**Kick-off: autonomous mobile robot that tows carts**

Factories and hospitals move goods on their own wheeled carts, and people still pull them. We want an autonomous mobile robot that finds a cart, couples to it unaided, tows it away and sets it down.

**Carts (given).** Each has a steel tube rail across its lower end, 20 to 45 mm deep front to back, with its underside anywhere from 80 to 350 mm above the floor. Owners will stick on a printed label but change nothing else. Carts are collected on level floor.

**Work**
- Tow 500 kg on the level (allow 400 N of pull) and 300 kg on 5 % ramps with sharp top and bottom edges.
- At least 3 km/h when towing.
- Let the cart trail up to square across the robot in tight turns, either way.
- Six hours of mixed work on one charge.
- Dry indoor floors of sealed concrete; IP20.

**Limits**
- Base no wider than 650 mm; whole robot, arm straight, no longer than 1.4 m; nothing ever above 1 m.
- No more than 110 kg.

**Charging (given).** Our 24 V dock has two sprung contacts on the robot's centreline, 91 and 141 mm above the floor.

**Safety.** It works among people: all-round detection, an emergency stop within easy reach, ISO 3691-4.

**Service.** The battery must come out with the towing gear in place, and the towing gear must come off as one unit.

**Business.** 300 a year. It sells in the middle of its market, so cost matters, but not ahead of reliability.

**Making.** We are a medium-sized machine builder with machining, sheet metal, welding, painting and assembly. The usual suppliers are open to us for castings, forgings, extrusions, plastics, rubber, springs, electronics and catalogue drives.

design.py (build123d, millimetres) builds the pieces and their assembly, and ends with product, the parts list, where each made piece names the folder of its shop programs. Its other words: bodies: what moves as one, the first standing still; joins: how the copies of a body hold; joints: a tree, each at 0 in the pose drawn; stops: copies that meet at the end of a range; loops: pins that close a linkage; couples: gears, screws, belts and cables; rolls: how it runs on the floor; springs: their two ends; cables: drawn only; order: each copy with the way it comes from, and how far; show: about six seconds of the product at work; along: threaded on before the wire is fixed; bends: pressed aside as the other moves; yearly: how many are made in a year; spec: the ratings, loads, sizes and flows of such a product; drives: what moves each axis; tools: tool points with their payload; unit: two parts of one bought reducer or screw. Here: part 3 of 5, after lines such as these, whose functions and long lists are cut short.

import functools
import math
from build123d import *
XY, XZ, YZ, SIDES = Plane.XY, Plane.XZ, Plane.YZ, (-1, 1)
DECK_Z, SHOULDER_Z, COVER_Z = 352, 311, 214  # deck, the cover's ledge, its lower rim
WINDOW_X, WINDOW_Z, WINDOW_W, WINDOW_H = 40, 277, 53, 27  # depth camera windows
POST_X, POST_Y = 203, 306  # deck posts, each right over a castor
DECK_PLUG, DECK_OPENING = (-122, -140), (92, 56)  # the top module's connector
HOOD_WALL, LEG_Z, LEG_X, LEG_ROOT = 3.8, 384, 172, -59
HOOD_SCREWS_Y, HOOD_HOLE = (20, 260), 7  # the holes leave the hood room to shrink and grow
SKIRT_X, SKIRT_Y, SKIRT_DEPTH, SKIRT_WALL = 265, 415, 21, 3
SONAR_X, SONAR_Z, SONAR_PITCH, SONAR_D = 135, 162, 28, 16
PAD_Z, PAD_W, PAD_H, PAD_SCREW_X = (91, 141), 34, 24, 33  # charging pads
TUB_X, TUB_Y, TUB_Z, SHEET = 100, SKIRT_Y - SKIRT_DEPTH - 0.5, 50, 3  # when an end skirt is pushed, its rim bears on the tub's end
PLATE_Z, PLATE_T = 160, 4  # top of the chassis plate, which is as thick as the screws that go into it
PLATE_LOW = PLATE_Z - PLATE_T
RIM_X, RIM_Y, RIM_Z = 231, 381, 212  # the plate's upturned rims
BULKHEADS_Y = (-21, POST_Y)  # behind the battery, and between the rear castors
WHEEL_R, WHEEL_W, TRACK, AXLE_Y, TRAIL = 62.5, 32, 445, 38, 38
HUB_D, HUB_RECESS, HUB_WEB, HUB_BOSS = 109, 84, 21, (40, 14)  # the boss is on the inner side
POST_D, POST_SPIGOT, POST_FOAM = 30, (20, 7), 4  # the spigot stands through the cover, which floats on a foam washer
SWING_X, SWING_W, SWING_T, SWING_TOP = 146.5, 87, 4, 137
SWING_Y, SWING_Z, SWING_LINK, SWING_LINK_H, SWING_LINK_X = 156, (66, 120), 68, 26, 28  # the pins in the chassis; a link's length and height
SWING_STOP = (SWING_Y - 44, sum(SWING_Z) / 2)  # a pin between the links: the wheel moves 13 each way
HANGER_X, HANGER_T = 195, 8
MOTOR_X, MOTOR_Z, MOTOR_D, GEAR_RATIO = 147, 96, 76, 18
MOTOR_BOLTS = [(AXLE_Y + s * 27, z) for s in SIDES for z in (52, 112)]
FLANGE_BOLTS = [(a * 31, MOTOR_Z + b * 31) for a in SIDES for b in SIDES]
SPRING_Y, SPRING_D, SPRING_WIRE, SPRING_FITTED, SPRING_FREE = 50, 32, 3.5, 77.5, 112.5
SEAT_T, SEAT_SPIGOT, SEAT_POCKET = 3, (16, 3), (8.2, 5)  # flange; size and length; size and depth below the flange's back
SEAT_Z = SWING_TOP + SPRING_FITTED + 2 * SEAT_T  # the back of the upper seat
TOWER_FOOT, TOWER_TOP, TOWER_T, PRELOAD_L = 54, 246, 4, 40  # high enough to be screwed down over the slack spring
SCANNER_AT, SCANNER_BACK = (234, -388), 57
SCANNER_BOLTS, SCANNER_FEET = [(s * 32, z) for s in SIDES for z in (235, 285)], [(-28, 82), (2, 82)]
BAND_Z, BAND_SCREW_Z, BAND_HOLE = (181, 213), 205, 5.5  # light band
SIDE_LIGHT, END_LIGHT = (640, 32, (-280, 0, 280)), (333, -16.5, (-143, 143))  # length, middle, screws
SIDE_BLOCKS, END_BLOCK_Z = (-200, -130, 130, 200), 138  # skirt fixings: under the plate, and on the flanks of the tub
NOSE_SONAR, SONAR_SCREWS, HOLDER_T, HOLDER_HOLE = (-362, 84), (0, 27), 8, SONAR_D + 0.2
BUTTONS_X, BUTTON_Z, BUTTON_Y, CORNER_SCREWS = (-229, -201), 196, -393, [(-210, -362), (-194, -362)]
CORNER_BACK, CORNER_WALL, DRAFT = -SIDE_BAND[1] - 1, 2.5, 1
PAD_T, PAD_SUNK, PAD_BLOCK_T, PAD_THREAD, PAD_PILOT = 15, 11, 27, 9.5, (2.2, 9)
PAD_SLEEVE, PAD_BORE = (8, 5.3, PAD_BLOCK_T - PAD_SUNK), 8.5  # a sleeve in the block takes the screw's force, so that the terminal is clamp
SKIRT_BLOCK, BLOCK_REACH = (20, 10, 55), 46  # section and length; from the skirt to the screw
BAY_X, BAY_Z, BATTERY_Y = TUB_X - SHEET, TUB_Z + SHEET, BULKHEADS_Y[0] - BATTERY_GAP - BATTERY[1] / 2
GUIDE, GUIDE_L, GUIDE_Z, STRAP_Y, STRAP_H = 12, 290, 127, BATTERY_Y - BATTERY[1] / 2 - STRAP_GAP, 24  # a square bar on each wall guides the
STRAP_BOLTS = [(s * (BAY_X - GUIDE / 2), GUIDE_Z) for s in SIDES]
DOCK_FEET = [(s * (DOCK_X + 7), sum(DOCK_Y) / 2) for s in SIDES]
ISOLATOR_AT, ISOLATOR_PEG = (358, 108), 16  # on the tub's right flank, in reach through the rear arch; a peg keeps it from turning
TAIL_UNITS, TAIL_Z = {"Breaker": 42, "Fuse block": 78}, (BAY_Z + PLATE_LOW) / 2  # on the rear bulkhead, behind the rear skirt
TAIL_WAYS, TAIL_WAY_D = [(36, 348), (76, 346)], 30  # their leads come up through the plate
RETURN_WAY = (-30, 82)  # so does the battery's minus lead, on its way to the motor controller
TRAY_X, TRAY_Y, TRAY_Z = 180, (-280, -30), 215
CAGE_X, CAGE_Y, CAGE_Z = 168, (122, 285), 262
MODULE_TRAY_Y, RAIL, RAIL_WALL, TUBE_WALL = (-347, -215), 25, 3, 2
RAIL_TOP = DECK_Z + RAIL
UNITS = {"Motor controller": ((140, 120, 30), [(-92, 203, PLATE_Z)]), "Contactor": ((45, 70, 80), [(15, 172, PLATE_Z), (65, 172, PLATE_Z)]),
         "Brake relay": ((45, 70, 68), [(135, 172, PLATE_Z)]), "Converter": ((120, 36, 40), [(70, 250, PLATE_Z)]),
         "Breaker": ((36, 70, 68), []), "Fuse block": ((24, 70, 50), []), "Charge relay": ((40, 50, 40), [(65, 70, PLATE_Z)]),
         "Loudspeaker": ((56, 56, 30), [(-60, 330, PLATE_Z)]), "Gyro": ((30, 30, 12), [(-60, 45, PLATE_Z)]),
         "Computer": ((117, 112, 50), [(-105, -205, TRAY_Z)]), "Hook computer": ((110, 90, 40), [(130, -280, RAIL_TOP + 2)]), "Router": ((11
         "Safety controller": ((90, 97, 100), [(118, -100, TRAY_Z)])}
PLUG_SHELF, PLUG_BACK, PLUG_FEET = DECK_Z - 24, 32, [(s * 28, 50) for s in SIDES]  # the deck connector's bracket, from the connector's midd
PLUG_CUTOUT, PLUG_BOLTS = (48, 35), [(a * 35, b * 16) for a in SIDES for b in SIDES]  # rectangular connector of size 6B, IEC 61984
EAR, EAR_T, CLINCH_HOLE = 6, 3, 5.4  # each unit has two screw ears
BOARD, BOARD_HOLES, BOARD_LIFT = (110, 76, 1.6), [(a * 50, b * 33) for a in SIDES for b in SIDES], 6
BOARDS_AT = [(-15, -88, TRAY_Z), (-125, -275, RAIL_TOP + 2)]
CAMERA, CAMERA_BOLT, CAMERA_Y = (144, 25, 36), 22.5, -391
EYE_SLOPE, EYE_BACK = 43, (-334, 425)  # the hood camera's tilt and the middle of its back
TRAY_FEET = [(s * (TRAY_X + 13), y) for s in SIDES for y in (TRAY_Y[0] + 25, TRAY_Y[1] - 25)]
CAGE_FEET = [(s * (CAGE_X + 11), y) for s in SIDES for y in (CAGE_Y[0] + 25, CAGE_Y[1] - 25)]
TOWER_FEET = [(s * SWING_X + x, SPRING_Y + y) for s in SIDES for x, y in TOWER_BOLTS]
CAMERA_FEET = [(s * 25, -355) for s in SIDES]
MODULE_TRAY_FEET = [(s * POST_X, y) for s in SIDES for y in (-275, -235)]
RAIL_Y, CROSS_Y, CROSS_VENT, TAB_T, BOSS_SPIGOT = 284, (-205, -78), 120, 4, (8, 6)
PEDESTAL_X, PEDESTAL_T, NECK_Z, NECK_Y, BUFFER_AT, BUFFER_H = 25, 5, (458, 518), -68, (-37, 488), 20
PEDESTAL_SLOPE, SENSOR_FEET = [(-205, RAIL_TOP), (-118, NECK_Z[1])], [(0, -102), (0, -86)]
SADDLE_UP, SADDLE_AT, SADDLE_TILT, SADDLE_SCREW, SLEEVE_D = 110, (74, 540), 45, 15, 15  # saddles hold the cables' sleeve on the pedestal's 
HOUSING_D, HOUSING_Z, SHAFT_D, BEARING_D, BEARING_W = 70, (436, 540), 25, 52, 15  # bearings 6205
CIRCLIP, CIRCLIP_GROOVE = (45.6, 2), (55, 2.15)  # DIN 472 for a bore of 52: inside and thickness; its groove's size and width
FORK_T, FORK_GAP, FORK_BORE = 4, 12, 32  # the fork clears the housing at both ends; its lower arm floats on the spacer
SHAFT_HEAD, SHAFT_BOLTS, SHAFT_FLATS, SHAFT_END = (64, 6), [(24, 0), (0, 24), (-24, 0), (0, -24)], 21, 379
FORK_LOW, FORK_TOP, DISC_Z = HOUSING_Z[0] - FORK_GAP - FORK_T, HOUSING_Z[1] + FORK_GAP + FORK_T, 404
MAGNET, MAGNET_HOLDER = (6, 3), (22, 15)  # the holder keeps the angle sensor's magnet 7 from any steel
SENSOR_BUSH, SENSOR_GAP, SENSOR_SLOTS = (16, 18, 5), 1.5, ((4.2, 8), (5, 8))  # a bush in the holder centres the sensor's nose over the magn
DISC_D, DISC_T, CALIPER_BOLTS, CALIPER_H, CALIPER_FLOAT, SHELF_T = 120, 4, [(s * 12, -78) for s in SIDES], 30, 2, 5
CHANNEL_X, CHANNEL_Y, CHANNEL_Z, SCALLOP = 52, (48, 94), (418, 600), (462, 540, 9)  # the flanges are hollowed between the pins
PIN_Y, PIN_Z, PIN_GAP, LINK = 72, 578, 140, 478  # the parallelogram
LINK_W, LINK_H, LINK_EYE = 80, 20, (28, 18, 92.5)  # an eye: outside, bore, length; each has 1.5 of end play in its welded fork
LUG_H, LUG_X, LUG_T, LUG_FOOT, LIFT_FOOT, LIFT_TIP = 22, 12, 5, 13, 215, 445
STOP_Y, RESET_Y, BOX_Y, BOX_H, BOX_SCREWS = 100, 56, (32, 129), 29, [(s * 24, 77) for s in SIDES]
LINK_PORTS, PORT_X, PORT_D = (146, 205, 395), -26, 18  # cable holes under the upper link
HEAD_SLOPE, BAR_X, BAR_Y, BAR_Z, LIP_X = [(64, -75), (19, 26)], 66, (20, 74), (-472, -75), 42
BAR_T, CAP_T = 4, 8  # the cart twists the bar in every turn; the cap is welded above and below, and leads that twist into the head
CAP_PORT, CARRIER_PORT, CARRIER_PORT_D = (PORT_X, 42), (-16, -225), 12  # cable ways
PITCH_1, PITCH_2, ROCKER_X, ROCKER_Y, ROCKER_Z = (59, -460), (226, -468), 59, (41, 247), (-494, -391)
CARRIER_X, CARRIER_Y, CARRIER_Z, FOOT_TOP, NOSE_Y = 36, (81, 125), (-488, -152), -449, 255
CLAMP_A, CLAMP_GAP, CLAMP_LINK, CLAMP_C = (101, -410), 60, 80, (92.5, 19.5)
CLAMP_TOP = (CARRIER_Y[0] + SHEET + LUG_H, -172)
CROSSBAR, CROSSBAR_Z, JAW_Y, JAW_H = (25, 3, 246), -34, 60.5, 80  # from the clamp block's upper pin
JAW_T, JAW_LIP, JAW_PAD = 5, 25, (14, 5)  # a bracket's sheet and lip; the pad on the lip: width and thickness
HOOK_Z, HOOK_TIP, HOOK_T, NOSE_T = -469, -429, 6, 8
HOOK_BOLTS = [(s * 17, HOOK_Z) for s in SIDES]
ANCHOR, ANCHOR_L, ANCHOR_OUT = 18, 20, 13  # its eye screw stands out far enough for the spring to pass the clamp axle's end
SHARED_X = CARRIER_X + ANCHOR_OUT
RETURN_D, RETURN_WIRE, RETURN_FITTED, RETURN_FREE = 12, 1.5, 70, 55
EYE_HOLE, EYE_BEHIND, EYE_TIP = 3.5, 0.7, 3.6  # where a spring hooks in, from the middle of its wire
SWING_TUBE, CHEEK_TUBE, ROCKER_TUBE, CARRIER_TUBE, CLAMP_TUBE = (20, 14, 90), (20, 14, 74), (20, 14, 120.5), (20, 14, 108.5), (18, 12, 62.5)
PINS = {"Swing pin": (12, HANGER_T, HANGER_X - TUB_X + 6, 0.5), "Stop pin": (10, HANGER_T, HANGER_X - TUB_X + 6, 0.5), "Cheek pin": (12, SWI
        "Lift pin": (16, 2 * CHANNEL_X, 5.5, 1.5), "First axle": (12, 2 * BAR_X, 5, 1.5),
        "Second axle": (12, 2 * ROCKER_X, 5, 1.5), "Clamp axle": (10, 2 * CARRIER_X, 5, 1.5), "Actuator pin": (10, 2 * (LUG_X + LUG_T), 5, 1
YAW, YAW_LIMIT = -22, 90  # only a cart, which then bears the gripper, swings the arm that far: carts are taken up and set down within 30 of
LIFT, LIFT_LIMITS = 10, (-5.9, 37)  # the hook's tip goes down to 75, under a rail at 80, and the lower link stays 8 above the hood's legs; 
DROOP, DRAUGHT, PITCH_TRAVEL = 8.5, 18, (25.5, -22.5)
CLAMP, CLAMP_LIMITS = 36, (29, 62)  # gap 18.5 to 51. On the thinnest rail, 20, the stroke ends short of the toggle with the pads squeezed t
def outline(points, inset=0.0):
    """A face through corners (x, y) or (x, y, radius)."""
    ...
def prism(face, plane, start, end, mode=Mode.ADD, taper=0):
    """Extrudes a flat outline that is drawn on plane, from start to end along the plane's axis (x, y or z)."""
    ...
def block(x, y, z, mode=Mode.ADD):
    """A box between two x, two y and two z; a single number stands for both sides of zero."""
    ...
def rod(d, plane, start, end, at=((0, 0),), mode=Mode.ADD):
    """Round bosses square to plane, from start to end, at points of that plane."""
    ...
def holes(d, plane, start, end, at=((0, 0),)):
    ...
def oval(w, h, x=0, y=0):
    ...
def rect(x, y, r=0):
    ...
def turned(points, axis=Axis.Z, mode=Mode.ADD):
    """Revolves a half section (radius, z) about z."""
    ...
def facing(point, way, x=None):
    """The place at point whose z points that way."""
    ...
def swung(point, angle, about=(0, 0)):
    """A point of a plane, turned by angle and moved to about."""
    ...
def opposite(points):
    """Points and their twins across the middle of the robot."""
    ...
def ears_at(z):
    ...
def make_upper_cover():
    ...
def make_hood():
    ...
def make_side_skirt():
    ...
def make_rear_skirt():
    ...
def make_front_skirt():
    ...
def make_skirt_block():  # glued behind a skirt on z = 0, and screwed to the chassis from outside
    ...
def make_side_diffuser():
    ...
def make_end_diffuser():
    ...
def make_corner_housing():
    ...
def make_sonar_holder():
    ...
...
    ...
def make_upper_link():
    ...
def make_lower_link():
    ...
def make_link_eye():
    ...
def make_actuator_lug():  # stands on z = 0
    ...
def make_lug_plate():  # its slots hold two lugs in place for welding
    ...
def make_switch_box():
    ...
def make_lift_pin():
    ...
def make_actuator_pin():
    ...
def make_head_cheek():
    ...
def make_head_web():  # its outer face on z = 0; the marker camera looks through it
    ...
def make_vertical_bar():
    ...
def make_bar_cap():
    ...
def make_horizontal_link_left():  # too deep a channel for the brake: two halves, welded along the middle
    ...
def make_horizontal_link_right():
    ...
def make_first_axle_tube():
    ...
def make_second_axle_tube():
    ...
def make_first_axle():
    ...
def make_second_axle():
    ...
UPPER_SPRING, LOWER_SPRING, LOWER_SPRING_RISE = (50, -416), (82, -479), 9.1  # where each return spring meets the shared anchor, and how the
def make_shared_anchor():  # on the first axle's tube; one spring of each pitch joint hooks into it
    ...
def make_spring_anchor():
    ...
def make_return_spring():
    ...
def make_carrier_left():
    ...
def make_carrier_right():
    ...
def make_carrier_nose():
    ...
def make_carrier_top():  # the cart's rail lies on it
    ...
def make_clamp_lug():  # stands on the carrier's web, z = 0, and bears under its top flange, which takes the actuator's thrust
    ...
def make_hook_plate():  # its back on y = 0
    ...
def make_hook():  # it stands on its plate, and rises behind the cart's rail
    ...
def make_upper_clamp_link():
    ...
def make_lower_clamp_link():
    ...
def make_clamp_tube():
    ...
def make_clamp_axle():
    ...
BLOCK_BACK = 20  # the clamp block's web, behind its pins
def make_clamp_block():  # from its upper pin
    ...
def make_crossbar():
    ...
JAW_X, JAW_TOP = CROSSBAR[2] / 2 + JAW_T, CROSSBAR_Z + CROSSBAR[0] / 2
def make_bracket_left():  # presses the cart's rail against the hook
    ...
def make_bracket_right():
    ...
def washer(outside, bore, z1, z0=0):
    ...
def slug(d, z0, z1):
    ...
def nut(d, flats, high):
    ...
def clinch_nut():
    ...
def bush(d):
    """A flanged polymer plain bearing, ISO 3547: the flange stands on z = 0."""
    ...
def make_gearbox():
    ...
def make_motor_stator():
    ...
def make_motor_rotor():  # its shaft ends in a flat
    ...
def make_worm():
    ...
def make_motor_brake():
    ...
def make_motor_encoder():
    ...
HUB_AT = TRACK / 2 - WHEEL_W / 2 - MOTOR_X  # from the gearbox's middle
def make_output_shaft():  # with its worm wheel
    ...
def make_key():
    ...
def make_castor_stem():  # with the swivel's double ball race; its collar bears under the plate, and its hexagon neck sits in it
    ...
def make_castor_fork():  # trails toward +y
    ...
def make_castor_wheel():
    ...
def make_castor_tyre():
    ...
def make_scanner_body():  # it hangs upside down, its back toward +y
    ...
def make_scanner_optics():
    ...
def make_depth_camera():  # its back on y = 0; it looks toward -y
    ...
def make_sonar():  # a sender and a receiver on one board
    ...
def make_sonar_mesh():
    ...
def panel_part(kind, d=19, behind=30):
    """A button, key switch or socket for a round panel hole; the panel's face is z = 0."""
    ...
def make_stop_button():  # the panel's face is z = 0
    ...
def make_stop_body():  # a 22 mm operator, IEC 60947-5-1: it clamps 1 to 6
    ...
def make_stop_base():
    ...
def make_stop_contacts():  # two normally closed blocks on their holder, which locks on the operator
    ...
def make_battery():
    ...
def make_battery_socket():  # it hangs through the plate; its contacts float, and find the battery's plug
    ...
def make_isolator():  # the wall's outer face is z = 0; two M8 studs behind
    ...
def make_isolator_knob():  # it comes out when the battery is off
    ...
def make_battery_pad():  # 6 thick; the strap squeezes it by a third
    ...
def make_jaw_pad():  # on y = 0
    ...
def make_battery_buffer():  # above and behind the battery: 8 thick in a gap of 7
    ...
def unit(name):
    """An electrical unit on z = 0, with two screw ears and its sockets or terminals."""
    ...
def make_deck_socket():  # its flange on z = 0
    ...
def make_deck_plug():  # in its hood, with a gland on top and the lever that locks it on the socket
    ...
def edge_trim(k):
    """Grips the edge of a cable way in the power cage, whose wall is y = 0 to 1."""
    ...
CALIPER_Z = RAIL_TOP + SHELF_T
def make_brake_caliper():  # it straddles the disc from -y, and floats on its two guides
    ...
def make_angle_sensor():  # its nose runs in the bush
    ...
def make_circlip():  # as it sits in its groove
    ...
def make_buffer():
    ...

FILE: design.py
def make_marker_camera():  # its front on z = 0
    with BuildPart() as part:
        prism(rect(19, 16, 3), XY, -20, 0)
        rod(14, XY, 0, 3)
        rod(12, YZ, -28, -19, [(0, -10)])  # the M12 socket faces sideways, away from the lift actuator's eye
        holes(3, XY, -7, 0, [(s * 14, 0) for s in SIDES])
    return part.part


def make_camera_plug():  # an angled M12 plug, IEC 61076-2-101, as it sits on the camera; it runs beside the actuator's lugs
    with BuildPart() as part:
        rod(14.5, YZ, -46, -20, [(0, -10)])
        rod(13, XY, -40, -10, [(-39, 0)])
        holes(12, YZ, -28, -20, [(0, -10)])
    return part.part


EYE_REACH = 12  # from an eye screw's anchor to the spring's hook


def make_eye_screw():
    with BuildPart() as part:
        rod(5, XY, -ANCHOR_L - 7, EYE_REACH - 5)
        prism(oval(8, 10, 0, EYE_REACH + EYE_TIP - 5), YZ, -1.5, 1.5)
        holes(EYE_HOLE, YZ, -2, 2, [(0, EYE_REACH - EYE_BEHIND)])
    return part.part


LIFT_TUBE, CLAMP_BARREL, COLLAR = 180, 120, 12  # how far each actuator's case reaches from its rear pin, and the collar beyond it
LIFT_SOCKET, CLAMP_SOCKET = (38, 30), 92  # M12 sockets


def rear_eye():
    prism(outline([(-10, -10, 10), (18, -10), (18, 10), (-10, 10, 10)]), YZ, 0.5 - LUG_X, LUG_X - 0.5)
    holes(10.05, YZ, -LUG_X, LUG_X)


def make_lift_actuator():  # from its rear pin along y: eye, gear case, screw tube, and the motor beside it
    with BuildPart() as part:
        rear_eye()
        prism(oval(38, 70, 0, 17), XZ, 17, 58)
        rod(30, XZ, 58, LIFT_TUBE)
        rod(34, XZ, 58, 109, [(0, 34)])
        rod(14, XZ, 109, 112, [(0, 34)])
        rod(12, YZ, -28, -18, [LIFT_SOCKET])
        holes(20.1, XZ, 40, LIFT_TUBE)
    return part.part


def make_clamp_actuator():  # its motor lies in line with its screw
    with BuildPart() as part:
        rear_eye()
        rod(34, XZ, 17, CLAMP_BARREL)
        rod(12, XY, 14, 26, [(0, CLAMP_SOCKET)])
        holes(20.1, XZ, 60, CLAMP_BARREL)
    return part.part


def collar(d, start):
    """The end of an actuator's tube, with the rod's guide and wiper."""
    with BuildPart() as part:
        rod(d, XZ, start, start + COLLAR)
        holes(20.1, XZ, start, start + COLLAR)
    return part.part


def actuator_rod(length):
    """From its pin, back along -y."""
    with BuildPart() as part:
        rod(20, XZ, -length, -11)
        prism(outline([(10, -10, 10), (10, 10, 10), (-14, 10), (-14, -10)]), YZ, 0.5 - LUG_X, LUG_X - 0.5)
        holes(10.05, YZ, -LUG_X, LUG_X)
    return part.part


def led_strip(length):
    with BuildPart() as part:
        block(length / 2 - 10, (-2.5, 0), (BAND_Z[0] + 5, BAND_Z[0] + 15))
    return part.part


def grommet(d, wall):
    """For a hole of that size in a wall whose face is z = 0."""
    r = d / 2
    with BuildPart() as part:
        turned([(r - 1.5, -wall - 1.5), (r + 0.3, -wall - 1.5), (r + 1, -wall), (r, -wall), (r, 0), (r + 2.5, 0), (r + 2.5, 2, 1), (r - 1.5, 2, 1)])
    return part.part


def make_cable_saddle():  # on z = 0, over the sleeve
    r = SLEEVE_D / 2
    with BuildPart() as part:
        block(SADDLE_SCREW + 5, 6, (0, 1.5))
        prism(outline([(r + 1.5, 0), (r + 1.5, SLEEVE_D + 1.5, r + 1.5), (-r - 1.5, SLEEVE_D + 1.5, r + 1.5), (-r - 1.5, 0)]), XZ, -6, 6)
        prism(outline([(r, 0), (r, SLEEVE_D, r), (-r, SLEEVE_D, r), (-r, 0)]), XZ, -6, 6, Mode.SUBTRACT)
        holes(4.5, XY, 0, 1.5, [(s * SADDLE_SCREW, 0) for s in SIDES])
    return part.part


# ======================================================================== where every copy sits

PLACES = {}  # piece: [(body, place)]


def put(name, body, *places):
    PLACES.setdefault(name, []).extend((body, place) for place in places)


def copies(name, shape):
    return [shape.moved(place) for body, place in PLACES[name]]


def on(z, points):
    return [Pos(x, y, z) for x, y in points]


def spot(frame, *point):
    return tuple((frame * Pos(*point)).position)


def way(frame, *direction):
    return tuple((frame * Pos(*direction)).position - frame.position)


def pinned(name, clip, body, frame, slot=(0, 0, -1), side=1):
    """A pin along x of frame, its head on that side, and its E-clip, whose slot points that way."""
    d, grip, tail, play = PINS[name]
    put(name, body, frame * facing((side * grip / 2, 0, 0), (side, 0, 0)))
    put(clip, body, frame * facing((-side * (grip / 2 + play + 0.02), 0, 0), (-side, 0, 0), slot))


def bushed(name, bush_name, body, frame, length):
    """An eye along x of frame, with a bush in each end."""
    put(name, body, frame * facing((0, 0, 0), (1, 0, 0)))
    put(bush_name, body, *[frame * facing((s * length / 2, 0, 0), (s, 0, 0)) for s in SIDES])


HERE, TURN = Location(), Rot(0, 0, 180)
BOTH, RIGHT_LEFT = (HERE, TURN), ((-1, "right"), (1, "left"))
ENDS = [t * Pos(0, SKIRT_DEPTH - SKIRT_Y) * Rot(90, 0, 0) for t in BOTH]  # front and rear skirt
FLANKS = [t * Pos(SKIRT_X - SKIRT_DEPTH, 0) * Rot(0, 0, 90) * Rot(90, 0, 0) for t in BOTH]  # left and right skirt
SKIRT_INSIDE = SKIRT_DEPTH - SKIRT_WALL

# ---- chassis
put("Tub", "base", HERE)
put("Bulkhead", "base", *[Pos(0, y, 0) for y in BULKHEADS_Y])
put("Battery guide", "base", *[Pos(x, STRAP_Y, z) for x, z in STRAP_BOLTS])
put("Chassis plate", "base", HERE)
put("Hanger", "base", Pos(-HANGER_X - HANGER_T, 0, 0), Pos(HANGER_X, 0, 0))

# ---- drives
for s, side in RIGHT_LEFT:
    arm, wheel, motor = f"{side} swing arm", f"{side} wheel", Pos(s * MOTOR_X, 0, 0)
    axle = facing((s * MOTOR_X, AXLE_Y, WHEEL_R), (s, 0, 0), (0, 0, 1))
    put("Swing bridge", arm, Pos(s * SWING_X, 0, 0))
    put("Swing cheek", arm, *[Pos(s * (SWING_X + a * (SWING_W - SWING_T) / 2), 0, 0) for a in SIDES])
    for z, link in zip(SWING_Z, (f"{side} lower swing link", f"{side} upper swing link")):
        put("Swing link", link, *[Pos(s * SWING_X + a * SWING_LINK_X, SWING_Y, z) for a in SIDES])
        bushed("Swing tube", "Swing bush", link, Pos(s * SWING_X, SWING_Y, z), SWING_TUBE[2])
        bushed("Cheek tube", "Cheek bush", link, Pos(s * (SWING_X - 1), SWING_Y - SWING_LINK, z), CHEEK_TUBE[2])  # it leaves room for the pin's clip
        pinned("Swing pin", "Swing pin clip", "base", Pos(s * (HANGER_X + HANGER_T / 2), SWING_Y, z), slot=(0, -1, 0), side=s)
        pinned("Cheek pin", "Cheek pin clip", arm, Pos(s * (SWING_X + (SWING_W - SWING_T) / 2), SWING_Y - SWING_LINK, z), slot=(0, -1, 0), side=s)
    pinned("Stop pin", "Stop pin clip", "base", Pos(s * (HANGER_X + HANGER_T / 2), *SWING_STOP), slot=(0, -1, 0), side=s)
    for name in ("Gearbox", "Motor stator", "Motor brake", "Motor encoder"):
        put(name, arm, motor)
    put("Motor rotor", f"{side} rotor", motor)
    put("Worm", f"{side} rotor", motor)
    put("Motor screw", arm, *[motor * facing((x, -18, z), (0, -1, 0)) for x, z in FLANGE_BOLTS])
    put("Gearbox screw", arm, *[facing((s * (SWING_X + SWING_W / 2), y, z), (s, 0, 0)) for y, z in MOTOR_BOLTS])
    put("Output shaft", wheel, axle)
    put("Wheel key", wheel, axle)
    put("Wheel hub", wheel, axle * Pos(0, 0, HUB_AT))
    put("Wheel tread", wheel, axle * Pos(0, 0, HUB_AT))
    put("Wheel washer", wheel, axle * Pos(0, 0, HUB_AT + HUB_WEB))
    put("Wheel lock washer", wheel, axle * Pos(0, 0, HUB_AT + HUB_WEB + 3))
    put("Wheel screw", wheel, axle * Pos(0, 0, HUB_AT + HUB_WEB + 3.5))
    put("Spring seat", arm, Pos(s * SWING_X, SPRING_Y, SWING_TOP))
    put("Spring seat", "base", facing((s * SWING_X, SPRING_Y, SEAT_Z), (0, 0, -1)))
    put("Drive spring", "base", Pos(s * SWING_X, SPRING_Y, SWING_TOP + SEAT_T))
    put("Spring tower", "base", Pos(s * SWING_X, SPRING_Y, 0))
    put("Preload screw", "base", Pos(s * SWING_X, SPRING_Y, SEAT_Z - SEAT_POCKET[1] + PRELOAD_L))
    put("Preload nut", "base", Pos(s * SWING_X, SPRING_Y, TOWER_TOP + TOWER_T))
put("Tower screw", "base", *on(PLATE_Z + TOWER_T, TOWER_FEET))

CASTORS = {f"{end} {side} castor": Pos(a * POST_X, b * POST_Y) * Rot(0, 0, math.degrees(math.atan2(AXLE_Y - b * POST_Y, -a * POST_X)))
           for b, end in ((-1, "front"), (1, "rear")) for a, side in RIGHT_LEFT}
for name, frame in CASTORS.items():
    put("Castor stem", "base", Pos(frame.position))
    put("Deck post", "base", Pos(frame.position))
    put("Post foam", "base", Pos(frame.position) * Pos(0, 0, DECK_Z - POST_SPIGOT[1]))
    put("Castor fork", name, frame)
    put("Castor wheel", name + " wheel", frame * facing((0, TRAIL, WHEEL_R), (1, 0, 0)))
    put("Castor tyre", name + " wheel", frame * facing((0, TRAIL, WHEEL_R), (1, 0, 0)))

# ---- skirts, lights, sensors
put("Side skirt", "base", *FLANKS)
put("Front skirt", "base", ENDS[0])
put("Rear skirt", "base", ENDS[1])
BLOCK_H = SKIRT_BLOCK[1] / 2  # each block's y points away from the chassis
put("Skirt block", "base", *[frame * facing((x, PLATE_LOW - BLOCK_H, SKIRT_INSIDE), (0, 0, -1), (1, 0, 0)) for frame in FLANKS for x in SIDE_BLOCKS],
    *[frame * facing((s * (TUB_X + BLOCK_H), END_BLOCK_Z, SKIRT_INSIDE), (0, 0, -1), (0, s, 0)) for frame in ENDS for s in SIDES])
put("Skirt screw", "base", *[place * facing((0, BLOCK_H, BLOCK_REACH), (0, 1, 0)) for body, place in PLACES["Skirt block"]])

SONARS = [ENDS[0] * facing((s * SONAR_X, SONAR_Z, SKIRT_INSIDE - HOLDER_T), (0, 0, 1), (s, 0, 0)) for s in SIDES]
NOSE_SONARS = [facing((s * TUB_X, *NOSE_SONAR), (s, 0, 0), (0, 0, 1)) for s in SIDES]
put("Sonar holder", "base", *SONARS, *NOSE_SONARS)
put("Sonar", "base", *SONARS, *[f * Pos(0, 0, -SHEET) for f in NOSE_SONARS])
put("Sonar mesh", "base", *[f * Pos(s * SONAR_PITCH / 2, 0, 0) for body, f in PLACES["Sonar"] for s in SIDES])
put("Holder screw", "base", *[f * Pos(x, 0, HOLDER_T) for f in NOSE_SONARS for x in SONAR_SCREWS])
PADS = ENDS[0] * Pos(0, 0, SKIRT_INSIDE)
put("Pad block", "base", PADS)
put("Charging pad", "base", *[PADS * Pos(0, z, -PAD_SUNK) for z in PAD_Z])
put("Pad sleeve", "base", *[PADS * facing((0, z, -PAD_SUNK), (0, 0, -1)) for z in PAD_Z])
put("Pad washer", "base", *[PADS * facing((0, z, -PAD_BLOCK_T), (0, 0, -1)) for z in PAD_Z])
put("Pad screw", "base", *[PADS * facing((0, z, -PAD_BLOCK_T - 1), (0, 0, -1)) for z in PAD_Z])
put("Pad block screw", "base", *[ENDS[0] * Pos(s * PAD_SCREW_X, z, SKIRT_DEPTH) for s in SIDES for z in PAD_Z])
for kind, (length, middle, screws), frame in (("Side", SIDE_LIGHT, Pos(RIM_X, 0) * Rot(0, 0, 90)), ("End", END_LIGHT, Pos(0, -RIM_Y))):
    bars = [t * frame * Pos(middle, 0) for t in BOTH]
    put(f"{kind} LED strip", "base", *bars)
    put(f"{kind} diffuser", "base", *bars)
    put("Diffuser screw", "base", *[b * facing((x, -8, BAND_SCREW_Z), (0, -1, 0)) for b in bars for x in screws])
put("Corner housing", "base", *BOTH)
put("Corner screw", "base", *on(PLATE_Z + 3.1, opposite(CORNER_SCREWS)))
PANEL = [t * facing((x, BUTTON_Y, BUTTON_Z), (0, -1, 0)) for t in BOTH for x in BUTTONS_X]
for name, frame in zip(("Reset button", "Power button", "Charge socket", "Push switch"), PANEL):
    put(name, "base", frame)
    put("Panel nut", "base", frame * Pos(0, 0, -CORNER_WALL - 4))
SCANNERS = [t * Pos(*SCANNER_AT) * Rot(0, 0, 45) for t in BOTH]
for name in ("Scanner bracket", "Scanner body", "Scanner optics"):
    put(name, "base", *SCANNERS)
put("Scanner screw", "base", *[f * facing((x, SCANNER_BACK + SHEET, z), (0, 1, 0)) for f in SCANNERS for x, z in SCANNER_BOLTS])
put("Scanner foot screw", "base", *[f * p for f in SCANNERS for p in on(PLATE_Z + SHEET, SCANNER_FEET)])
HOOD_CAMERA = Pos(0, *EYE_BACK) * Rot(EYE_SLOPE - 90, 0, 0)
put("Camera bracket", "base", HERE)
put("Depth camera", "base", Pos(0, CAMERA_Y, WINDOW_Z), HOOD_CAMERA)
put("Camera screw", "base", *[facing((s * CAMERA_BOLT, CAMERA_Y - CAMERA[1] / 2, WINDOW_Z - CAMERA[2] / 2 - 2), (0, 0, -1)) for s in SIDES],
    *[HOOD_CAMERA * facing((s * CAMERA_BOLT, 2, 0), (0, 1, 0)) for s in SIDES])
put("Camera foot screw", "base", *on(PLATE_Z + 2, CAMERA_FEET))

# ---- electrics
put("Battery", "base", Pos(0, BATTERY_Y, BAY_Z))
put("Battery buffer", "base", *[facing((a * 55, BATTERY_Y + b * 90, PLATE_LOW), (0, 0, -1), (1, 0, 0)) for a in SIDES for b in SIDES],
    *[facing((a * 55, BULKHEADS_Y[0], TAIL_Z), (0, -1, 0), (1, 0, 0)) for a in SIDES])
put("Battery socket", "base", HERE)
put("Battery socket screw", "base", *on(PLATE_Z + 4, DOCK_FEET))
put("Battery strap", "base", HERE)
put("Battery pad", "base", Pos(0, STRAP_Y, GUIDE_Z))
put("Strap screw", "base", *[facing((x, STRAP_Y - SHEET, z), (0, -1, 0)) for x, z in STRAP_BOLTS])
for name in ("Isolator", "Isolator nut", "Isolator knob"):
    put(name, "base", facing((-TUB_X, *ISOLATOR_AT), (-1, 0, 0), (0, 0, 1)))
put("Plate grommet", "base", *on(PLATE_Z, [*TAIL_WAYS, RETURN_WAY]))
put("Electronics tray", "base", HERE)
put("Tray screw", "base", *on(PLATE_Z + 2, TRAY_FEET))
put("Power cage", "base", HERE)
put("Front edge trim", "base", Pos(0, CAGE_Y[0], 0))
put("Rear edge trim", "base", Pos(0, CAGE_Y[1] - 1, 0))
put("Cage screw", "base", *on(PLATE_Z + 1, CAGE_FEET))
for name, (size, spots) in UNITS.items():
    put(name, "base", *[Pos(*p) for p in spots])
for z in (PLATE_Z, TRAY_Z, RAIL_TOP + 2):
    put("Unit screw", "base", *on(z + EAR_T, ears_at(z)))
for name, x in TAIL_UNITS.items():
    put(name, "base", facing((x, BULKHEADS_Y[1] + SHEET, TAIL_Z), (0, 1, 0), (1, 0, 0)))
put("Unit screw", "base", *[facing((x, BULKHEADS_Y[1] + SHEET + EAR_T, z), (0, 1, 0)) for x, z in tail_ears()])
for k, name in enumerate(("Interface board", "Driver board")):
    z = BOARDS_AT[k][2]
    put("Standoff", "base", *on(z - 2, board_posts(k)))
    put("Tray nut", "base", *[facing((x, y, z - 2), (0, 0, -1)) for x, y in tray_nuts(k)])
    put(name, "base", Pos(*BOARDS_AT[k]) * Pos(0, 0, BOARD_LIFT))
    put("Board screw", "base", *on(z + BOARD_LIFT + BOARD[2], board_posts(k)))
put("Upper cover", "base", HERE)
PLUG = Pos(*DECK_PLUG, PLUG_SHELF)
put("Connector bracket", "base", Pos(*DECK_PLUG))
put("Connector foot screw", "base", *[Pos(*DECK_PLUG) * place for place in on(TRAY_Z + SHEET, PLUG_FEET)])
put("Deck socket", "base", PLUG)
put("Socket screw", "base", *[PLUG * place for place in on(4, PLUG_BOLTS)])
put("Deck plug", "base", PLUG)

# ---- module frame
POSTS = [(a * POST_X, b * POST_Y) for b in SIDES for a in SIDES]
CALIPER = Rot(0, 0, 45)
put("Frame rail", "base", *[Pos(s * POST_X, 0, DECK_Z + RAIL / 2) for s in SIDES])
put("Cross tube", "base", *[Pos(0, y, DECK_Z + RAIL / 2) for y in CROSS_Y])
put("Ballast plate", "base", Pos(0, 0, DECK_Z + RAIL / 2))
put("Frame tab", "base", *[Pos(x, y, DECK_Z) * Rot(0, 0, 0 if y > 0 else 180) for x, y in POSTS])
put("Deck washer", "base", *on(DECK_Z + TAB_T, POSTS))
put("Deck bolt", "base", *on(DECK_Z + TAB_T + 2, POSTS))
HOOD_SCREWS = [(s * POST_X, y) for s in SIDES for y in HOOD_SCREWS_Y]
put("Hood boss", "base", *on(RAIL_TOP, HOOD_SCREWS))
put("Pedestal cheek", "base", Pos(-PEDESTAL_X - PEDESTAL_T, 0, 0), Pos(PEDESTAL_X, 0, 0))
put("Pedestal back", "base", HERE)
put("Yaw stop", "base", HERE)
put("Yaw housing", "base", Pos(0, 0, HOUSING_Z[0]))
put("Brake shelf", "base", CALIPER * Pos(0, 0, RAIL_TOP))
put("Brake caliper", "base", CALIPER)
put("Caliper guide", "base", *[CALIPER * p for p in on(CALIPER_Z, CALIPER_BOLTS)])
put("Caliper screw", "base", *[CALIPER * p for p in on(CALIPER_Z + CALIPER_H, CALIPER_BOLTS)])
put("Yaw buffer", "base", *[facing((s * (PEDESTAL_X + PEDESTAL_T), *BUFFER_AT), (s, 0, 0)) for s in SIDES])
put("Sensor bracket", "base", HERE)
put("Sensor foot washer", "base", *on(NECK_Z[1] + SHEET, SENSOR_FEET))
put("Sensor foot screw", "base", *on(NECK_Z[1] + SHEET + 0.8, SENSOR_FEET))
put("Angle sensor", "base", Pos(0, 0, SENSOR_Z + SHEET))
put("Sensor screw", "base", *on(SENSOR_Z + SHEET + 4, [(s * 15, 0) for s in SIDES]))
put("Module tray", "base", HERE)
put("Module tray screw", "base", *on(RAIL_TOP + 2, MODULE_TRAY_FEET))
put("Hood", "base", HERE)
put("Hood washer", "base", *on(LEG_Z, HOOD_SCREWS))
put("Hood screw", "base", *on(LEG_Z + 1.2, HOOD_SCREWS))

# ---- yaw joint
SWIVEL = Rot(0, 0, YAW)
BEARINGS = [Pos(0, 0, z) for z in (HOUSING_Z[0], HOUSING_Z[1] - BEARING_W)]
put("Yaw bearing outer", "base", *BEARINGS)
put("Yaw bearing inner", "swivel", *BEARINGS)
put("Bearing circlip", "base", Pos(0, 0, HOUSING_Z[0] + BEARING_W), Pos(0, 0, HOUSING_Z[1] - BEARING_W - CIRCLIP[1]))
put("Bearing sleeve", "swivel", Pos(0, 0, HOUSING_Z[0] + BEARING_W))
put("Yaw spacer", "swivel", Pos(0, 0, DISC_Z + DISC_T))
put("Swivel channel", "swivel", SWIVEL)
put("Swivel arm", "swivel", SWIVEL * Pos(0, 0, FORK_LOW), SWIVEL * Pos(0, 0, FORK_TOP) * Rot(0, 180, 0))
put("Yaw shaft", "swivel", SWIVEL)
put("Shaft screw", "swivel", *[SWIVEL * place for place in on(SHAFT_TOP, SHAFT_BOLTS)])
put("Magnet holder", "swivel", Pos(0, 0, SHAFT_TOP))
put("Sensor bush", "swivel", Pos(0, 0, SHAFT_TOP - SENSOR_BUSH[2]))
put("Sensor magnet", "swivel", Pos(0, 0, SHAFT_TOP - SENSOR_BUSH[2] - MAGNET[1]))
put("Brake disc", "swivel", SWIVEL * Pos(0, 0, DISC_Z))
put("Yaw washer", "swivel", Pos(0, 0, DISC_Z - 3))
put("Yaw nut", "swivel", *[SWIVEL * Pos(0, 0, DISC_Z - z) for z in (13, 23)])  # the second locks the first
CABLE_HOLDS = saddle_seats()
for body, frame in (("base", CABLE_HOLDS[0]), ("swivel", SWIVEL * CABLE_HOLDS[1])):
    put("Cable saddle", body, frame)
    put("Saddle screw", body, *[frame * Pos(s * SADDLE_SCREW, 0, 1.5) for s in SIDES])


# ---- lift
def lift_ends(angle):
    """The lift actuator's two pins (y, z) with the links at that angle."""
    reach = LINK_H / 2 + LUG_H
    return swung((LIFT_FOOT, reach), angle, (PIN_Y, PIN_Z - PIN_GAP)), swung((LIFT_TIP, -reach), angle, (PIN_Y, PIN_Z))


def clamp_ends(angle):
    return CLAMP_TOP, swung(CLAMP_C, angle, CLAMP_A)


def actuated(name, frame, ends):
    """An actuator between two points (y, z) of frame; gives the places of its case and its rod."""
    (y0, z0), (y1, z1) = ends
    case, ram = (frame * Pos(0, y, z) * Rot(math.degrees(math.atan2(z1 - z0, y1 - y0)), 0, 0) for y, z in ends)
    put(f"{name} actuator", f"{name.lower()} actuator", case)
    put(f"{name} actuator collar", f"{name.lower()} actuator", case)
    put(f"{name} actuator rod", f"{name.lower()} rod", ram)
    return case, ram


LUG_SIDES = [Pos(s * (LUG_X + LUG_T / 2), 0, 0) for s in SIDES]
UPPER, LOWER = (SWIVEL * Pos(0, PIN_Y, z) * Rot(LIFT, 0, 0) for z in (PIN_Z, PIN_Z - PIN_GAP))
HEAD = SWIVEL * Pos(0, *swung((LINK, 0), LIFT, (PIN_Y, PIN_Z)))
for name, frame, lug in (("Upper link", UPPER, Pos(0, LIFT_TIP, -LINK_H / 2) * Rot(180, 0, 0)), ("Lower link", LOWER, Pos(0, LIFT_FOOT, LINK_H / 2))):
    put(name, name.lower(), frame)
    put("Lug plate", name.lower(), frame * lug)
    put("Actuator lug", name.lower(), *[frame * lug * side for side in LUG_SIDES])
    pinned("Actuator pin", "Actuator pin clip", name.lower(), frame * lug * Pos(0, 0, LUG_H), slot=(0, 0, -1))
    for y, carrier in ((0, "swivel"), (LINK, "vertical bar")):
        bushed("Link eye", "Lift bush", name.lower(), frame * Pos(0, y, 0), LINK_EYE[2])
        pinned("Lift pin", "Lift pin clip", carrier, frame * Pos(0, y, 0) * Rot(-LIFT, 0, 0))
LIFT_CASE, LIFT_RAM = actuated("Lift", SWIVEL, lift_ends(LIFT))
for name in ("Stop button", "Stop button body", "Stop button base", "Stop contacts"):
    put(name, "upper link", UPPER * Pos(0, STOP_Y, LINK_H / 2))
put("Stop button nut", "upper link", UPPER * Pos(0, STOP_Y, LINK_H / 2 - TUBE_WALL - 4))
put("Brake release button", "upper link", UPPER * Pos(0, RESET_Y, LINK_H / 2))
put("Panel nut", "upper link", UPPER * Pos(0, RESET_Y, LINK_H / 2 - TUBE_WALL - 4))
put("Link grommet", "upper link", *[UPPER * facing((PORT_X, y, -LINK_H / 2), (0, 0, -1)) for y in LINK_PORTS])
put("Box nut", "upper link", *[UPPER * place for place in on(-LINK_H / 2, BOX_SCREWS)])
put("Switch box", "upper link", UPPER)
put("Box screw", "upper link", *[UPPER * facing((x, y, -LINK_H / 2 - BOX_H), (0, 0, -1)) for x, y in BOX_SCREWS])

# ---- gripper
(y0, z0), (y1, z1) = HEAD_SLOPE
WEB = HEAD * facing((0, (y0 + y1) / 2, (z0 + z1) / 2), (0, z1 - z0, y0 - y1), (1, 0, 0))
put("Vertical bar", "vertical bar", HEAD)
put("Bar cap", "vertical bar", HEAD)
put("Cap grommet", "vertical bar", HEAD * Pos(*CAP_PORT, BAR_Z[1]))
put("Head cheek", "vertical bar", HEAD * Pos(-CHANNEL_X, 0, 0), HEAD * Pos(CHANNEL_X - FORK_T, 0, 0))
put("Head web", "vertical bar", WEB)
put("Marker camera", "vertical bar", WEB * Pos(0, 0, -FORK_T))
put("Camera plug", "vertical bar", WEB * Pos(0, 0, -FORK_T))
put("Marker camera screw", "vertical bar", *[WEB * Pos(s * 14, 0, 0) for s in SIDES])
put("Horizontal link left", "horizontal link", HEAD)
put("Horizontal link right", "horizontal link", HEAD)
bushed("First axle tube", "Pitch bush", "horizontal link", HEAD * Pos(0, *PITCH_1), ROCKER_TUBE[2])
pinned("First axle", "Axle clip", "vertical bar", HEAD * Pos(0, *PITCH_1), slot=(0, 0, 1))
put("Shared anchor", "horizontal link", *[HEAD * Pos(s * SHARED_X, 0, 0) for s in SIDES])
for name in ("Carrier left", "Carrier right", "Carrier nose", "Carrier top"):
    put(name, "hook carrier", HEAD)
bushed("Second axle tube", "Pitch bush", "hook carrier", HEAD * Pos(0, *PITCH_2), CARRIER_TUBE[2])
pinned("Second axle", "Axle clip", "horizontal link", HEAD * Pos(0, *PITCH_2), slot=(0, 0, 1))
put("Carrier grommet", "hook carrier", HEAD * facing((CARRIER_PORT[0], CARRIER_Y[0], CARRIER_PORT[1]), (0, -1, 0)))
put("Hook plate", "hook carrier", HEAD * Pos(0, NOSE_Y, 0))
put("Hook", "hook carrier", HEAD * Pos(0, NOSE_Y, 0))
put("Hook screw", "hook carrier", *[HEAD * facing((x, NOSE_Y + HOOK_T, z), (0, 1, 0)) for x, z in HOOK_BOLTS])
RETURNS = []  # each return spring: the body and place of its eye, and its end on the shared anchor
for body, (y, z), rise, lean, hand in (("vertical bar", UPPER_SPRING, 90, 0, -1), ("hook carrier", LOWER_SPRING, LOWER_SPRING_RISE, -LOWER_SPRING_RISE - DROOP, 1)):
    for s in SIDES:
        foot = HEAD * facing((s * SHARED_X, y, z), (0, *swung((1, 0), rise)), (hand * s, 0, 0))
        anchor = foot * Pos(0, 0, RETURN_FITTED) * Rot(s * lean, 0, 0) * Pos(0, 0, EYE_REACH) * Rot(180, 0, 0)
        put("Return spring", "horizontal link", foot)
        put("Spring anchor", body, anchor)
        if body == "hook carrier":  # under each of its anchors; they land flat on the link's floor
            put("Heel pad", body, anchor * facing((-1, -s * ANCHOR / 2, -ANCHOR_L / 2), (0, s, 0)))
        put("Eye screw", body, anchor)
        put("Eye nut", body, anchor * facing((0, 0, -ANCHOR_L), (0, 0, -1), (0, 1, 0)))
        RETURNS.append((body, spot(foot, 0, 0, RETURN_FITTED), spot(foot, 0, 0, 0)))

# ---- clamp
TOP_LUG = HEAD * Pos(0, CARRIER_Y[0] + SHEET, CLAMP_TOP[1]) * Rot(-90, 0, 0)
CLAMP_LINKS = [HEAD * Pos(0, CLAMP_A[0], CLAMP_A[1] - k * CLAMP_GAP) * Rot(CLAMP, 0, 0) for k in (0, 1)]
JAW = HEAD * Pos(0, *swung((CLAMP_LINK, 0), CLAMP, CLAMP_A))
put("Clamp lug", "hook carrier", *[TOP_LUG * side for side in LUG_SIDES])
pinned("Actuator pin", "Actuator pin clip", "hook carrier", TOP_LUG * Pos(0, 0, LUG_H))
for name, frame in zip(("Upper clamp link", "Lower clamp link"), CLAMP_LINKS):
    put(name, name.lower(), *[frame * side for side in LUG_SIDES])
    for y, carrier in ((0, "hook carrier"), (CLAMP_LINK, "clamp jaw")):
        bushed("Clamp tube", "Clamp bush", name.lower(), frame * Pos(0, y, 0), CLAMP_TUBE[2])
        pinned("Clamp axle", "Clamp axle clip", carrier, frame * Pos(0, y, 0) * Rot(-CLAMP, 0, 0), slot=(0, -1, 0))
pinned("Actuator pin", "Actuator pin clip", "upper clamp link", CLAMP_LINKS[0] * Pos(0, *CLAMP_C) * Rot(-CLAMP, 0, 0), slot=(0, -1, 0))
CLAMP_CASE, CLAMP_RAM = actuated("Clamp", HEAD, clamp_ends(CLAMP))
for name in ("Clamp block", "Bracket left", "Bracket right"):
    put(name, "clamp jaw", JAW)
put("Crossbar", "clamp jaw", JAW * Pos(0, BLOCK_BACK + CROSSBAR[0] / 2, CROSSBAR_Z))
put("Jaw pad", "clamp jaw", *[JAW * Pos(s * (JAW_X - 2 * JAW_T - JAW_PAD[0] / 2), JAW_Y, JAW_TOP) for s in SIDES])

# Every machine screw is bought with a thread-locking patch (DIN 267-28), which these names leave out
SCREWS = {"Motor screw": "ISO4762 M5x16", "Gearbox screw": "ISO4762 M6x14", "Wheel screw": "ISO7380 M6x16", "Tower screw": "ISO4762 M4x10", "Preload screw": f"ISO4017 M8x{PRELOAD_L}",
          "Skirt screw": "ISO4762 M4x14", "Holder screw": "ISO7380 M3x12", "Pad screw": "ISO4762 M5x25", "Pad block screw": "TAPPING 2.9x9.5",
          "Diffuser screw": "ISO7380 M4x12", "Corner screw": "ISO4762 M4x8", "Scanner screw": "ISO7380 M5x10", "Scanner foot screw": "ISO4762 M4x8",
          "Camera screw": "ISO7380 M4x8", "Camera foot screw": "ISO4762 M4x6", "Strap screw": "ISO4762 M5x12", "Battery socket screw": "ISO4762 M4x10", "Tray screw": "ISO4762 M4x6",
          "Module tray screw": "ISO4762 M3x6", "Cage screw": "ISO4762 M4x6", "Unit screw": "ISO4762 M4x8", "Board screw": "ISO4762 M3x6",
          "Deck bolt": "ISO4762 M10x25", "Caliper screw": "ISO7380 M5x35", "Sensor foot screw": "ISO4762 M4x8", "Sensor screw": "ISO4762 M3x8",
          "Hood screw": "ISO7380 M5x12", "Shaft screw": "ISO7380 M4x10", "Box screw": "ISO4762 M4x35", "Saddle screw": "ISO4762 M4x6",
          "Marker camera screw": "ISO7380 M3x10", "Hook screw": "ISO4762 M8x14", "Connector foot screw": "ISO4762 M4x8", "Socket screw": "ISO4762 M4x8"}

if __name__ == "__main__":
    assembly = Compound(children=[
        *copies("Upper cover", make_upper_cover()),  # Upper cover
        *copies("Side skirt", make_side_skirt()),  # Side skirt
        *copies("Front skirt", make_front_skirt()),  # Front skirt
        *copies("Rear skirt", make_rear_skirt()),  # Rear skirt
        *copies("Skirt block", make_skirt_block()),  # Skirt block
        *copies("Hood", make_hood()),  # Hood
        *copies("Side diffuser", make_side_diffuser()),  # Side diffuser
        *copies("End diffuser", make_end_diffuser()),  # End diffuser
        *copies("Corner housing", make_corner_housing()),  # Corner housing
        *copies("Sonar holder", make_sonar_holder()),  # Sonar holder
        *copies("Switch box", make_switch_box()),  # Switch box
        *copies("Pad block", make_pad_block()),  # Pad block
        *copies("Spring seat", make_spring_seat()),  # Spring seat
        *copies("Charging pad", make_charging_pad()),  # Charging pad
        *copies("Tub", make_tub()),  # Tub
        *copies("Bulkhead", make_bulkhead()),  # Bulkhead
        *copies("Battery guide", make_battery_guide()),  # Battery guide
        *copies("Chassis plate", make_chassis_plate()),  # Chassis plate
        *copies("Hanger", make_hanger()),  # Hanger
        *copies("Swing cheek", make_swing_cheek()),  # Swing cheek
        *copies("Swing bridge", make_swing_bridge()),  # Swing bridge
        *copies("Swing tube", make_swing_tube()),  # Swing tube
        *copies("Cheek tube", make_cheek_tube()),  # Cheek tube
        *copies("Swing link", make_swing_link()),  # Swing link
        *copies("Scanner bracket", make_scanner_bracket()),  # Scanner bracket
        *copies("Spring tower", make_spring_tower()),  # Spring tower
        *copies("Bearing sleeve", make_bearing_sleeve()),  # Bearing sleeve
        *copies("Yaw spacer", make_yaw_spacer()),  # Yaw spacer
        *copies("Brake disc", make_brake_disc()),  # Brake disc
        *copies("Upper clamp link", make_upper_clamp_link()),  # Upper clamp link
        *copies("Lower clamp link", make_lower_clamp_link()),  # Lower clamp link
        *copies("Clamp tube", make_clamp_tube()),  # Clamp tube
        *copies("Hook plate", make_hook_plate()),  # Hook plate
        *copies("Camera bracket", make_camera_bracket()),  # Camera bracket
        *copies("Battery strap", make_battery_strap()),  # Battery strap
        *copies("Electronics tray", make_electronics_tray()),  # Electronics tray
        *copies("Power cage", make_power_cage()),  # Power cage
        *copies("Module tray", make_module_tray()),  # Module tray
        *copies("Sensor bracket", make_sensor_bracket()),  # Sensor bracket
        *copies("Connector bracket", make_connector_bracket()),  # Connector bracket
        *copies("Deck post", make_deck_post()),  # Deck post
        *copies("Magnet holder", make_magnet_holder()),  # Magnet holder
        *copies("Wheel hub", make_wheel_hub()),  # Wheel hub
        *copies("Wheel tread", make_wheel_tread()),  # Wheel tread
        *copies("Drive spring", make_drive_spring()),  # Drive spring
        *copies("Return spring", make_return_spring()),  # Return spring
        *copies("Swing pin", make_swing_pin()),  # Swing pin
        *copies("Stop pin", make_stop_pin()),  # Stop pin
        *copies("Cheek pin", make_cheek_pin()),  # Cheek pin
        *copies("Lift pin", make_lift_pin()),  # Lift pin
        *copies("First axle", make_first_axle()),  # First axle
        *copies("Second axle", make_second_axle()),  # Second axle
        *copies("Clamp axle", make_clamp_axle()),  # Clamp axle
        *copies("Actuator pin", make_actuator_pin()),  # Actuator pin
        *copies("Yaw shaft", make_yaw_shaft()),  # Yaw shaft
        *copies("Hook", make_hook()),  # Hook
        *copies("Interface board", make_interface_board()),  # Interface board
        *copies("Driver board", make_driver_board()),  # Driver board
        *copies("Frame rail", make_frame_rail()),  # Frame rail
        *copies("Cross tube", make_cross_tube()),  # Cross tube
        *copies("Ballast plate", make_ballast_plate()),  # Ballast plate
        *copies("Frame tab", make_frame_tab()),  # Frame tab
        *copies("Hood boss", make_hood_boss()),  # Hood boss
        *copies("Pedestal cheek", make_pedestal_cheek()),  # Pedestal cheek
        *copies("Pedestal back", make_pedestal_back()),  # Pedestal back
        *copies("Yaw stop", make_yaw_stop()),  # Yaw stop
        *copies("Brake shelf", make_brake_shelf()),  # Brake shelf
        *copies("Yaw housing", make_yaw_housing()),  # Yaw housing
        *copies("Swivel channel", make_swivel_channel()),  # Swivel channel
        *copies("Swivel arm", make_swivel_arm()),  # Swivel arm
        *copies("Upper link", make_upper_link()),  # Upper link
        *copies("Lower link", make_lower_link()),  # Lower link
        *copies("Link eye", make_link_eye()),  # Link eye
        *copies("Lug plate", make_lug_plate()),  # Lug plate
        *copies("Actuator lug", make_actuator_lug()),  # Actuator lug
        *copies("Head cheek", make_head_cheek()),  # Head cheek
        *copies("Head web", make_head_web()),  # Head web
        *copies("Vertical bar", make_vertical_bar()),  # Vertical bar
        *copies("Bar cap", make_bar_cap()),  # Bar cap
        *copies("Horizontal link left", make_horizontal_link_left()),  # Horizontal link left
        *copies("Horizontal link right", make_horizontal_link_right()),  # Horizontal link right
        *copies("First axle tube", make_first_axle_tube()),  # First axle tube
        *copies("Second axle tube", make_second_axle_tube()),  # Second axle tube
        *copies("Shared anchor", make_shared_anchor()),  # Shared anchor
        *copies("Spring anchor", make_spring_anchor()),  # Spring anchor
        *copies("Carrier left", make_carrier_left()),  # Carrier left
        *copies("Carrier right", make_carrier_right()),  # Carrier right
        *copies("Carrier nose", make_carrier_nose()),  # Carrier nose
        *copies("Carrier top", make_carrier_top()),  # Carrier top
        *copies("Clamp lug", make_clamp_lug()),  # Clamp lug
        *copies("Clamp block", make_clamp_block()),  # Clamp block
        *copies("Crossbar", make_crossbar()),  # Crossbar
        *copies("Bracket left", make_bracket_left()),  # Bracket left
        *copies("Bracket right", make_bracket_right()),  # Bracket right
        *copies("Worm", make_worm()),  # Worm
        *copies("Gearbox", make_gearbox()),  # Gearbox
        *copies("Motor stator", make_motor_stator()),  # Motor stator

        *copies("Motor rotor", make_motor_rotor()),  # Motor rotor
        *copies("Motor brake", make_motor_brake()),  # Motor brake
        *copies("Motor encoder", make_motor_encoder()),  # Motor encoder
        *copies("Output shaft", make_output_shaft()),  # Output shaft
        *copies("Wheel key", make_key()),  # Wheel key
        *copies("Wheel washer", washer(28, 6.6, 3)),  # Wheel washer
        *copies("Swing bush", bush(12)),  # Swing bush
        *copies("Cheek bush", bush(12)),  # Cheek bush
        *copies("Pitch bush", bush(12)),  # Pitch bush
        *copies("Lift bush", bush(16)),  # Lift bush
        *copies("Clamp bush", bush(10)),  # Clamp bush
        *copies("Sensor bush", washer(SENSOR_BUSH[1] + 0.06, SENSOR_BUSH[0] + 0.04, SENSOR_BUSH[2])),  # Sensor bush
        *copies("Castor stem", make_castor_stem()),  # Castor stem
        *copies("Castor fork", make_castor_fork()),  # Castor fork
        *copies("Castor wheel", make_castor_wheel()),  # Castor wheel
        *copies("Castor tyre", make_castor_tyre()),  # Castor tyre
        *copies("Scanner body", make_scanner_body()),  # Scanner body
        *copies("Scanner optics", make_scanner_optics()),  # Scanner optics
        *copies("Depth camera", make_depth_camera()),  # Depth camera
        *copies("Marker camera", make_marker_camera()),  # Marker camera
        *copies("Camera plug", make_camera_plug()),  # Camera plug
        *copies("Sonar", make_sonar()),  # Sonar
        *copies("Sonar mesh", make_sonar_mesh()),  # Sonar mesh
        *copies("Side LED strip", led_strip(SIDE_LIGHT[0])),  # Side LED strip
        *copies("End LED strip", led_strip(END_LIGHT[0])),  # End LED strip
        *copies("Reset button", panel_part("button")),  # Reset button
        *copies("Power button", panel_part("button")),  # Power button
        *copies("Brake release button", panel_part("raised button")),  # Brake release button
        *copies("Charge socket", panel_part("socket")),  # Charge socket
        *copies("Isolator", make_isolator()),  # Isolator
        *copies("Isolator knob", make_isolator_knob()),  # Isolator knob
        *copies("Isolator nut", washer(27, 22, 4)),  # Isolator nut
        *copies("Push switch", panel_part("key switch")),  # Push switch
        *copies("Panel nut", washer(24, 19, 4)),  # Panel nut
        *copies("Stop button", make_stop_button()),  # Stop button
        *copies("Stop button body", make_stop_body()),  # Stop button body
        *copies("Stop contacts", make_stop_contacts()),  # Stop contacts
        *copies("Stop button base", make_stop_base()),  # Stop button base
        *copies("Stop button nut", washer(29, 22, 4)),  # Stop button nut
        *copies("Battery", make_battery()),  # Battery
        *copies("Battery socket", make_battery_socket()),  # Battery socket
        *copies("Battery pad", make_battery_pad()),  # Battery pad
        *copies("Battery buffer", make_battery_buffer()),  # Battery buffer
        *copies("Jaw pad", make_jaw_pad()),  # Jaw pad
        *copies("Post foam", washer(POST_D, POST_SPIGOT[0], POST_FOAM)),  # Post foam
        *copies("Front edge trim", edge_trim(0)),  # Front edge trim
        *copies("Rear edge trim", edge_trim(1)),  # Rear edge trim
        *copies("Deck socket", make_deck_socket()),  # Deck socket
        *copies("Deck plug", make_deck_plug()),  # Deck plug
        *copies("Fuse block", unit("Fuse block")),  # Fuse block
        *copies("Charge relay", unit("Charge relay")),  # Charge relay
        *copies("Hood washer", washer(15, 5.3, 1.2)),  # Hood washer
        *copies("Carrier grommet", grommet(CARRIER_PORT_D, SHEET)),  # Carrier grommet
        *copies("Plate grommet", grommet(TAIL_WAY_D, PLATE_T)),  # Plate grommet
        *copies("Motor controller", unit("Motor controller")),  # Motor controller
        *copies("Contactor", unit("Contactor")),  # Contactor
        *copies("Breaker", unit("Breaker")),  # Breaker
        *copies("Brake relay", unit("Brake relay")),  # Brake relay
        *copies("Converter", unit("Converter")),  # Converter
        *copies("Computer", unit("Computer")),  # Computer
        *copies("Hook computer", unit("Hook computer")),  # Hook computer
        *copies("Router", unit("Router")),  # Router
        *copies("Safety controller", unit("Safety controller")),  # Safety controller
        *copies("Loudspeaker", unit("Loudspeaker")),  # Loudspeaker
        *copies("Gyro", unit("Gyro")),  # Gyro
        *copies("Brake caliper", make_brake_caliper()),  # Brake caliper
        *copies("Caliper guide", washer(8, 5.3, CALIPER_H)),  # Caliper guide
        *copies("Angle sensor", make_angle_sensor()),  # Angle sensor
        *copies("Yaw buffer", make_buffer()),  # Yaw buffer
        *copies("Eye screw", make_eye_screw()),  # Eye screw
        *copies("Link grommet", grommet(PORT_D, TUBE_WALL)),  # Link grommet
        *copies("Cap grommet", grommet(PORT_D, CAP_T)),  # Cap grommet
        *copies("Cable saddle", make_cable_saddle()),  # Cable saddle
        *copies("Box nut", washer(6.05, 4, 8)),  # Box nut
        *copies("Lift actuator", make_lift_actuator()),  # Lift actuator
        *copies("Lift actuator collar", collar(34, LIFT_TUBE)),  # Lift actuator collar
        *copies("Lift actuator rod", actuator_rod(175)),  # Lift actuator rod
        *copies("Clamp actuator", make_clamp_actuator()),  # Clamp actuator
        *copies("Clamp actuator collar", collar(36, CLAMP_BARREL)),  # Clamp actuator collar
        *copies("Clamp actuator rod", actuator_rod(85)),  # Clamp actuator rod
        *copies("Tray nut", clinch_nut()),  # Tray nut
        *copies("Wheel lock washer", washer(12, 6.4, 0.5)),  # Wheel lock washer
        *copies("Pad sleeve", washer(*PAD_SLEEVE)),  # Pad sleeve
        *copies("Pad washer", washer(10, 5.3, 1)),  # Pad washer
        *copies("Sensor foot washer", washer(9, 4.3, 0.8)),  # Sensor foot washer
        *copies("Deck washer", washer(20, 10.5, 2)),  # Deck washer
        *copies("Yaw washer", washer(37, 21, 3)),  # Yaw washer
        *copies("Yaw nut", nut(20, 30, 10)),  # Yaw nut
        *copies("Preload nut", nut(8, 13, 4)),  # Preload nut
        *copies("Eye nut", nut(5, 8, 4.7)),  # Eye nut
        *copies("Standoff", washer(4.2, 3, 8)),  # Standoff
        *copies("Sensor magnet", slug(MAGNET[0], 0, MAGNET[1])),  # Sensor magnet
        *copies("Heel pad", slug(10, -3, 0)),  # Heel pad
        *copies("Bearing circlip", make_circlip()),  # Bearing circlip
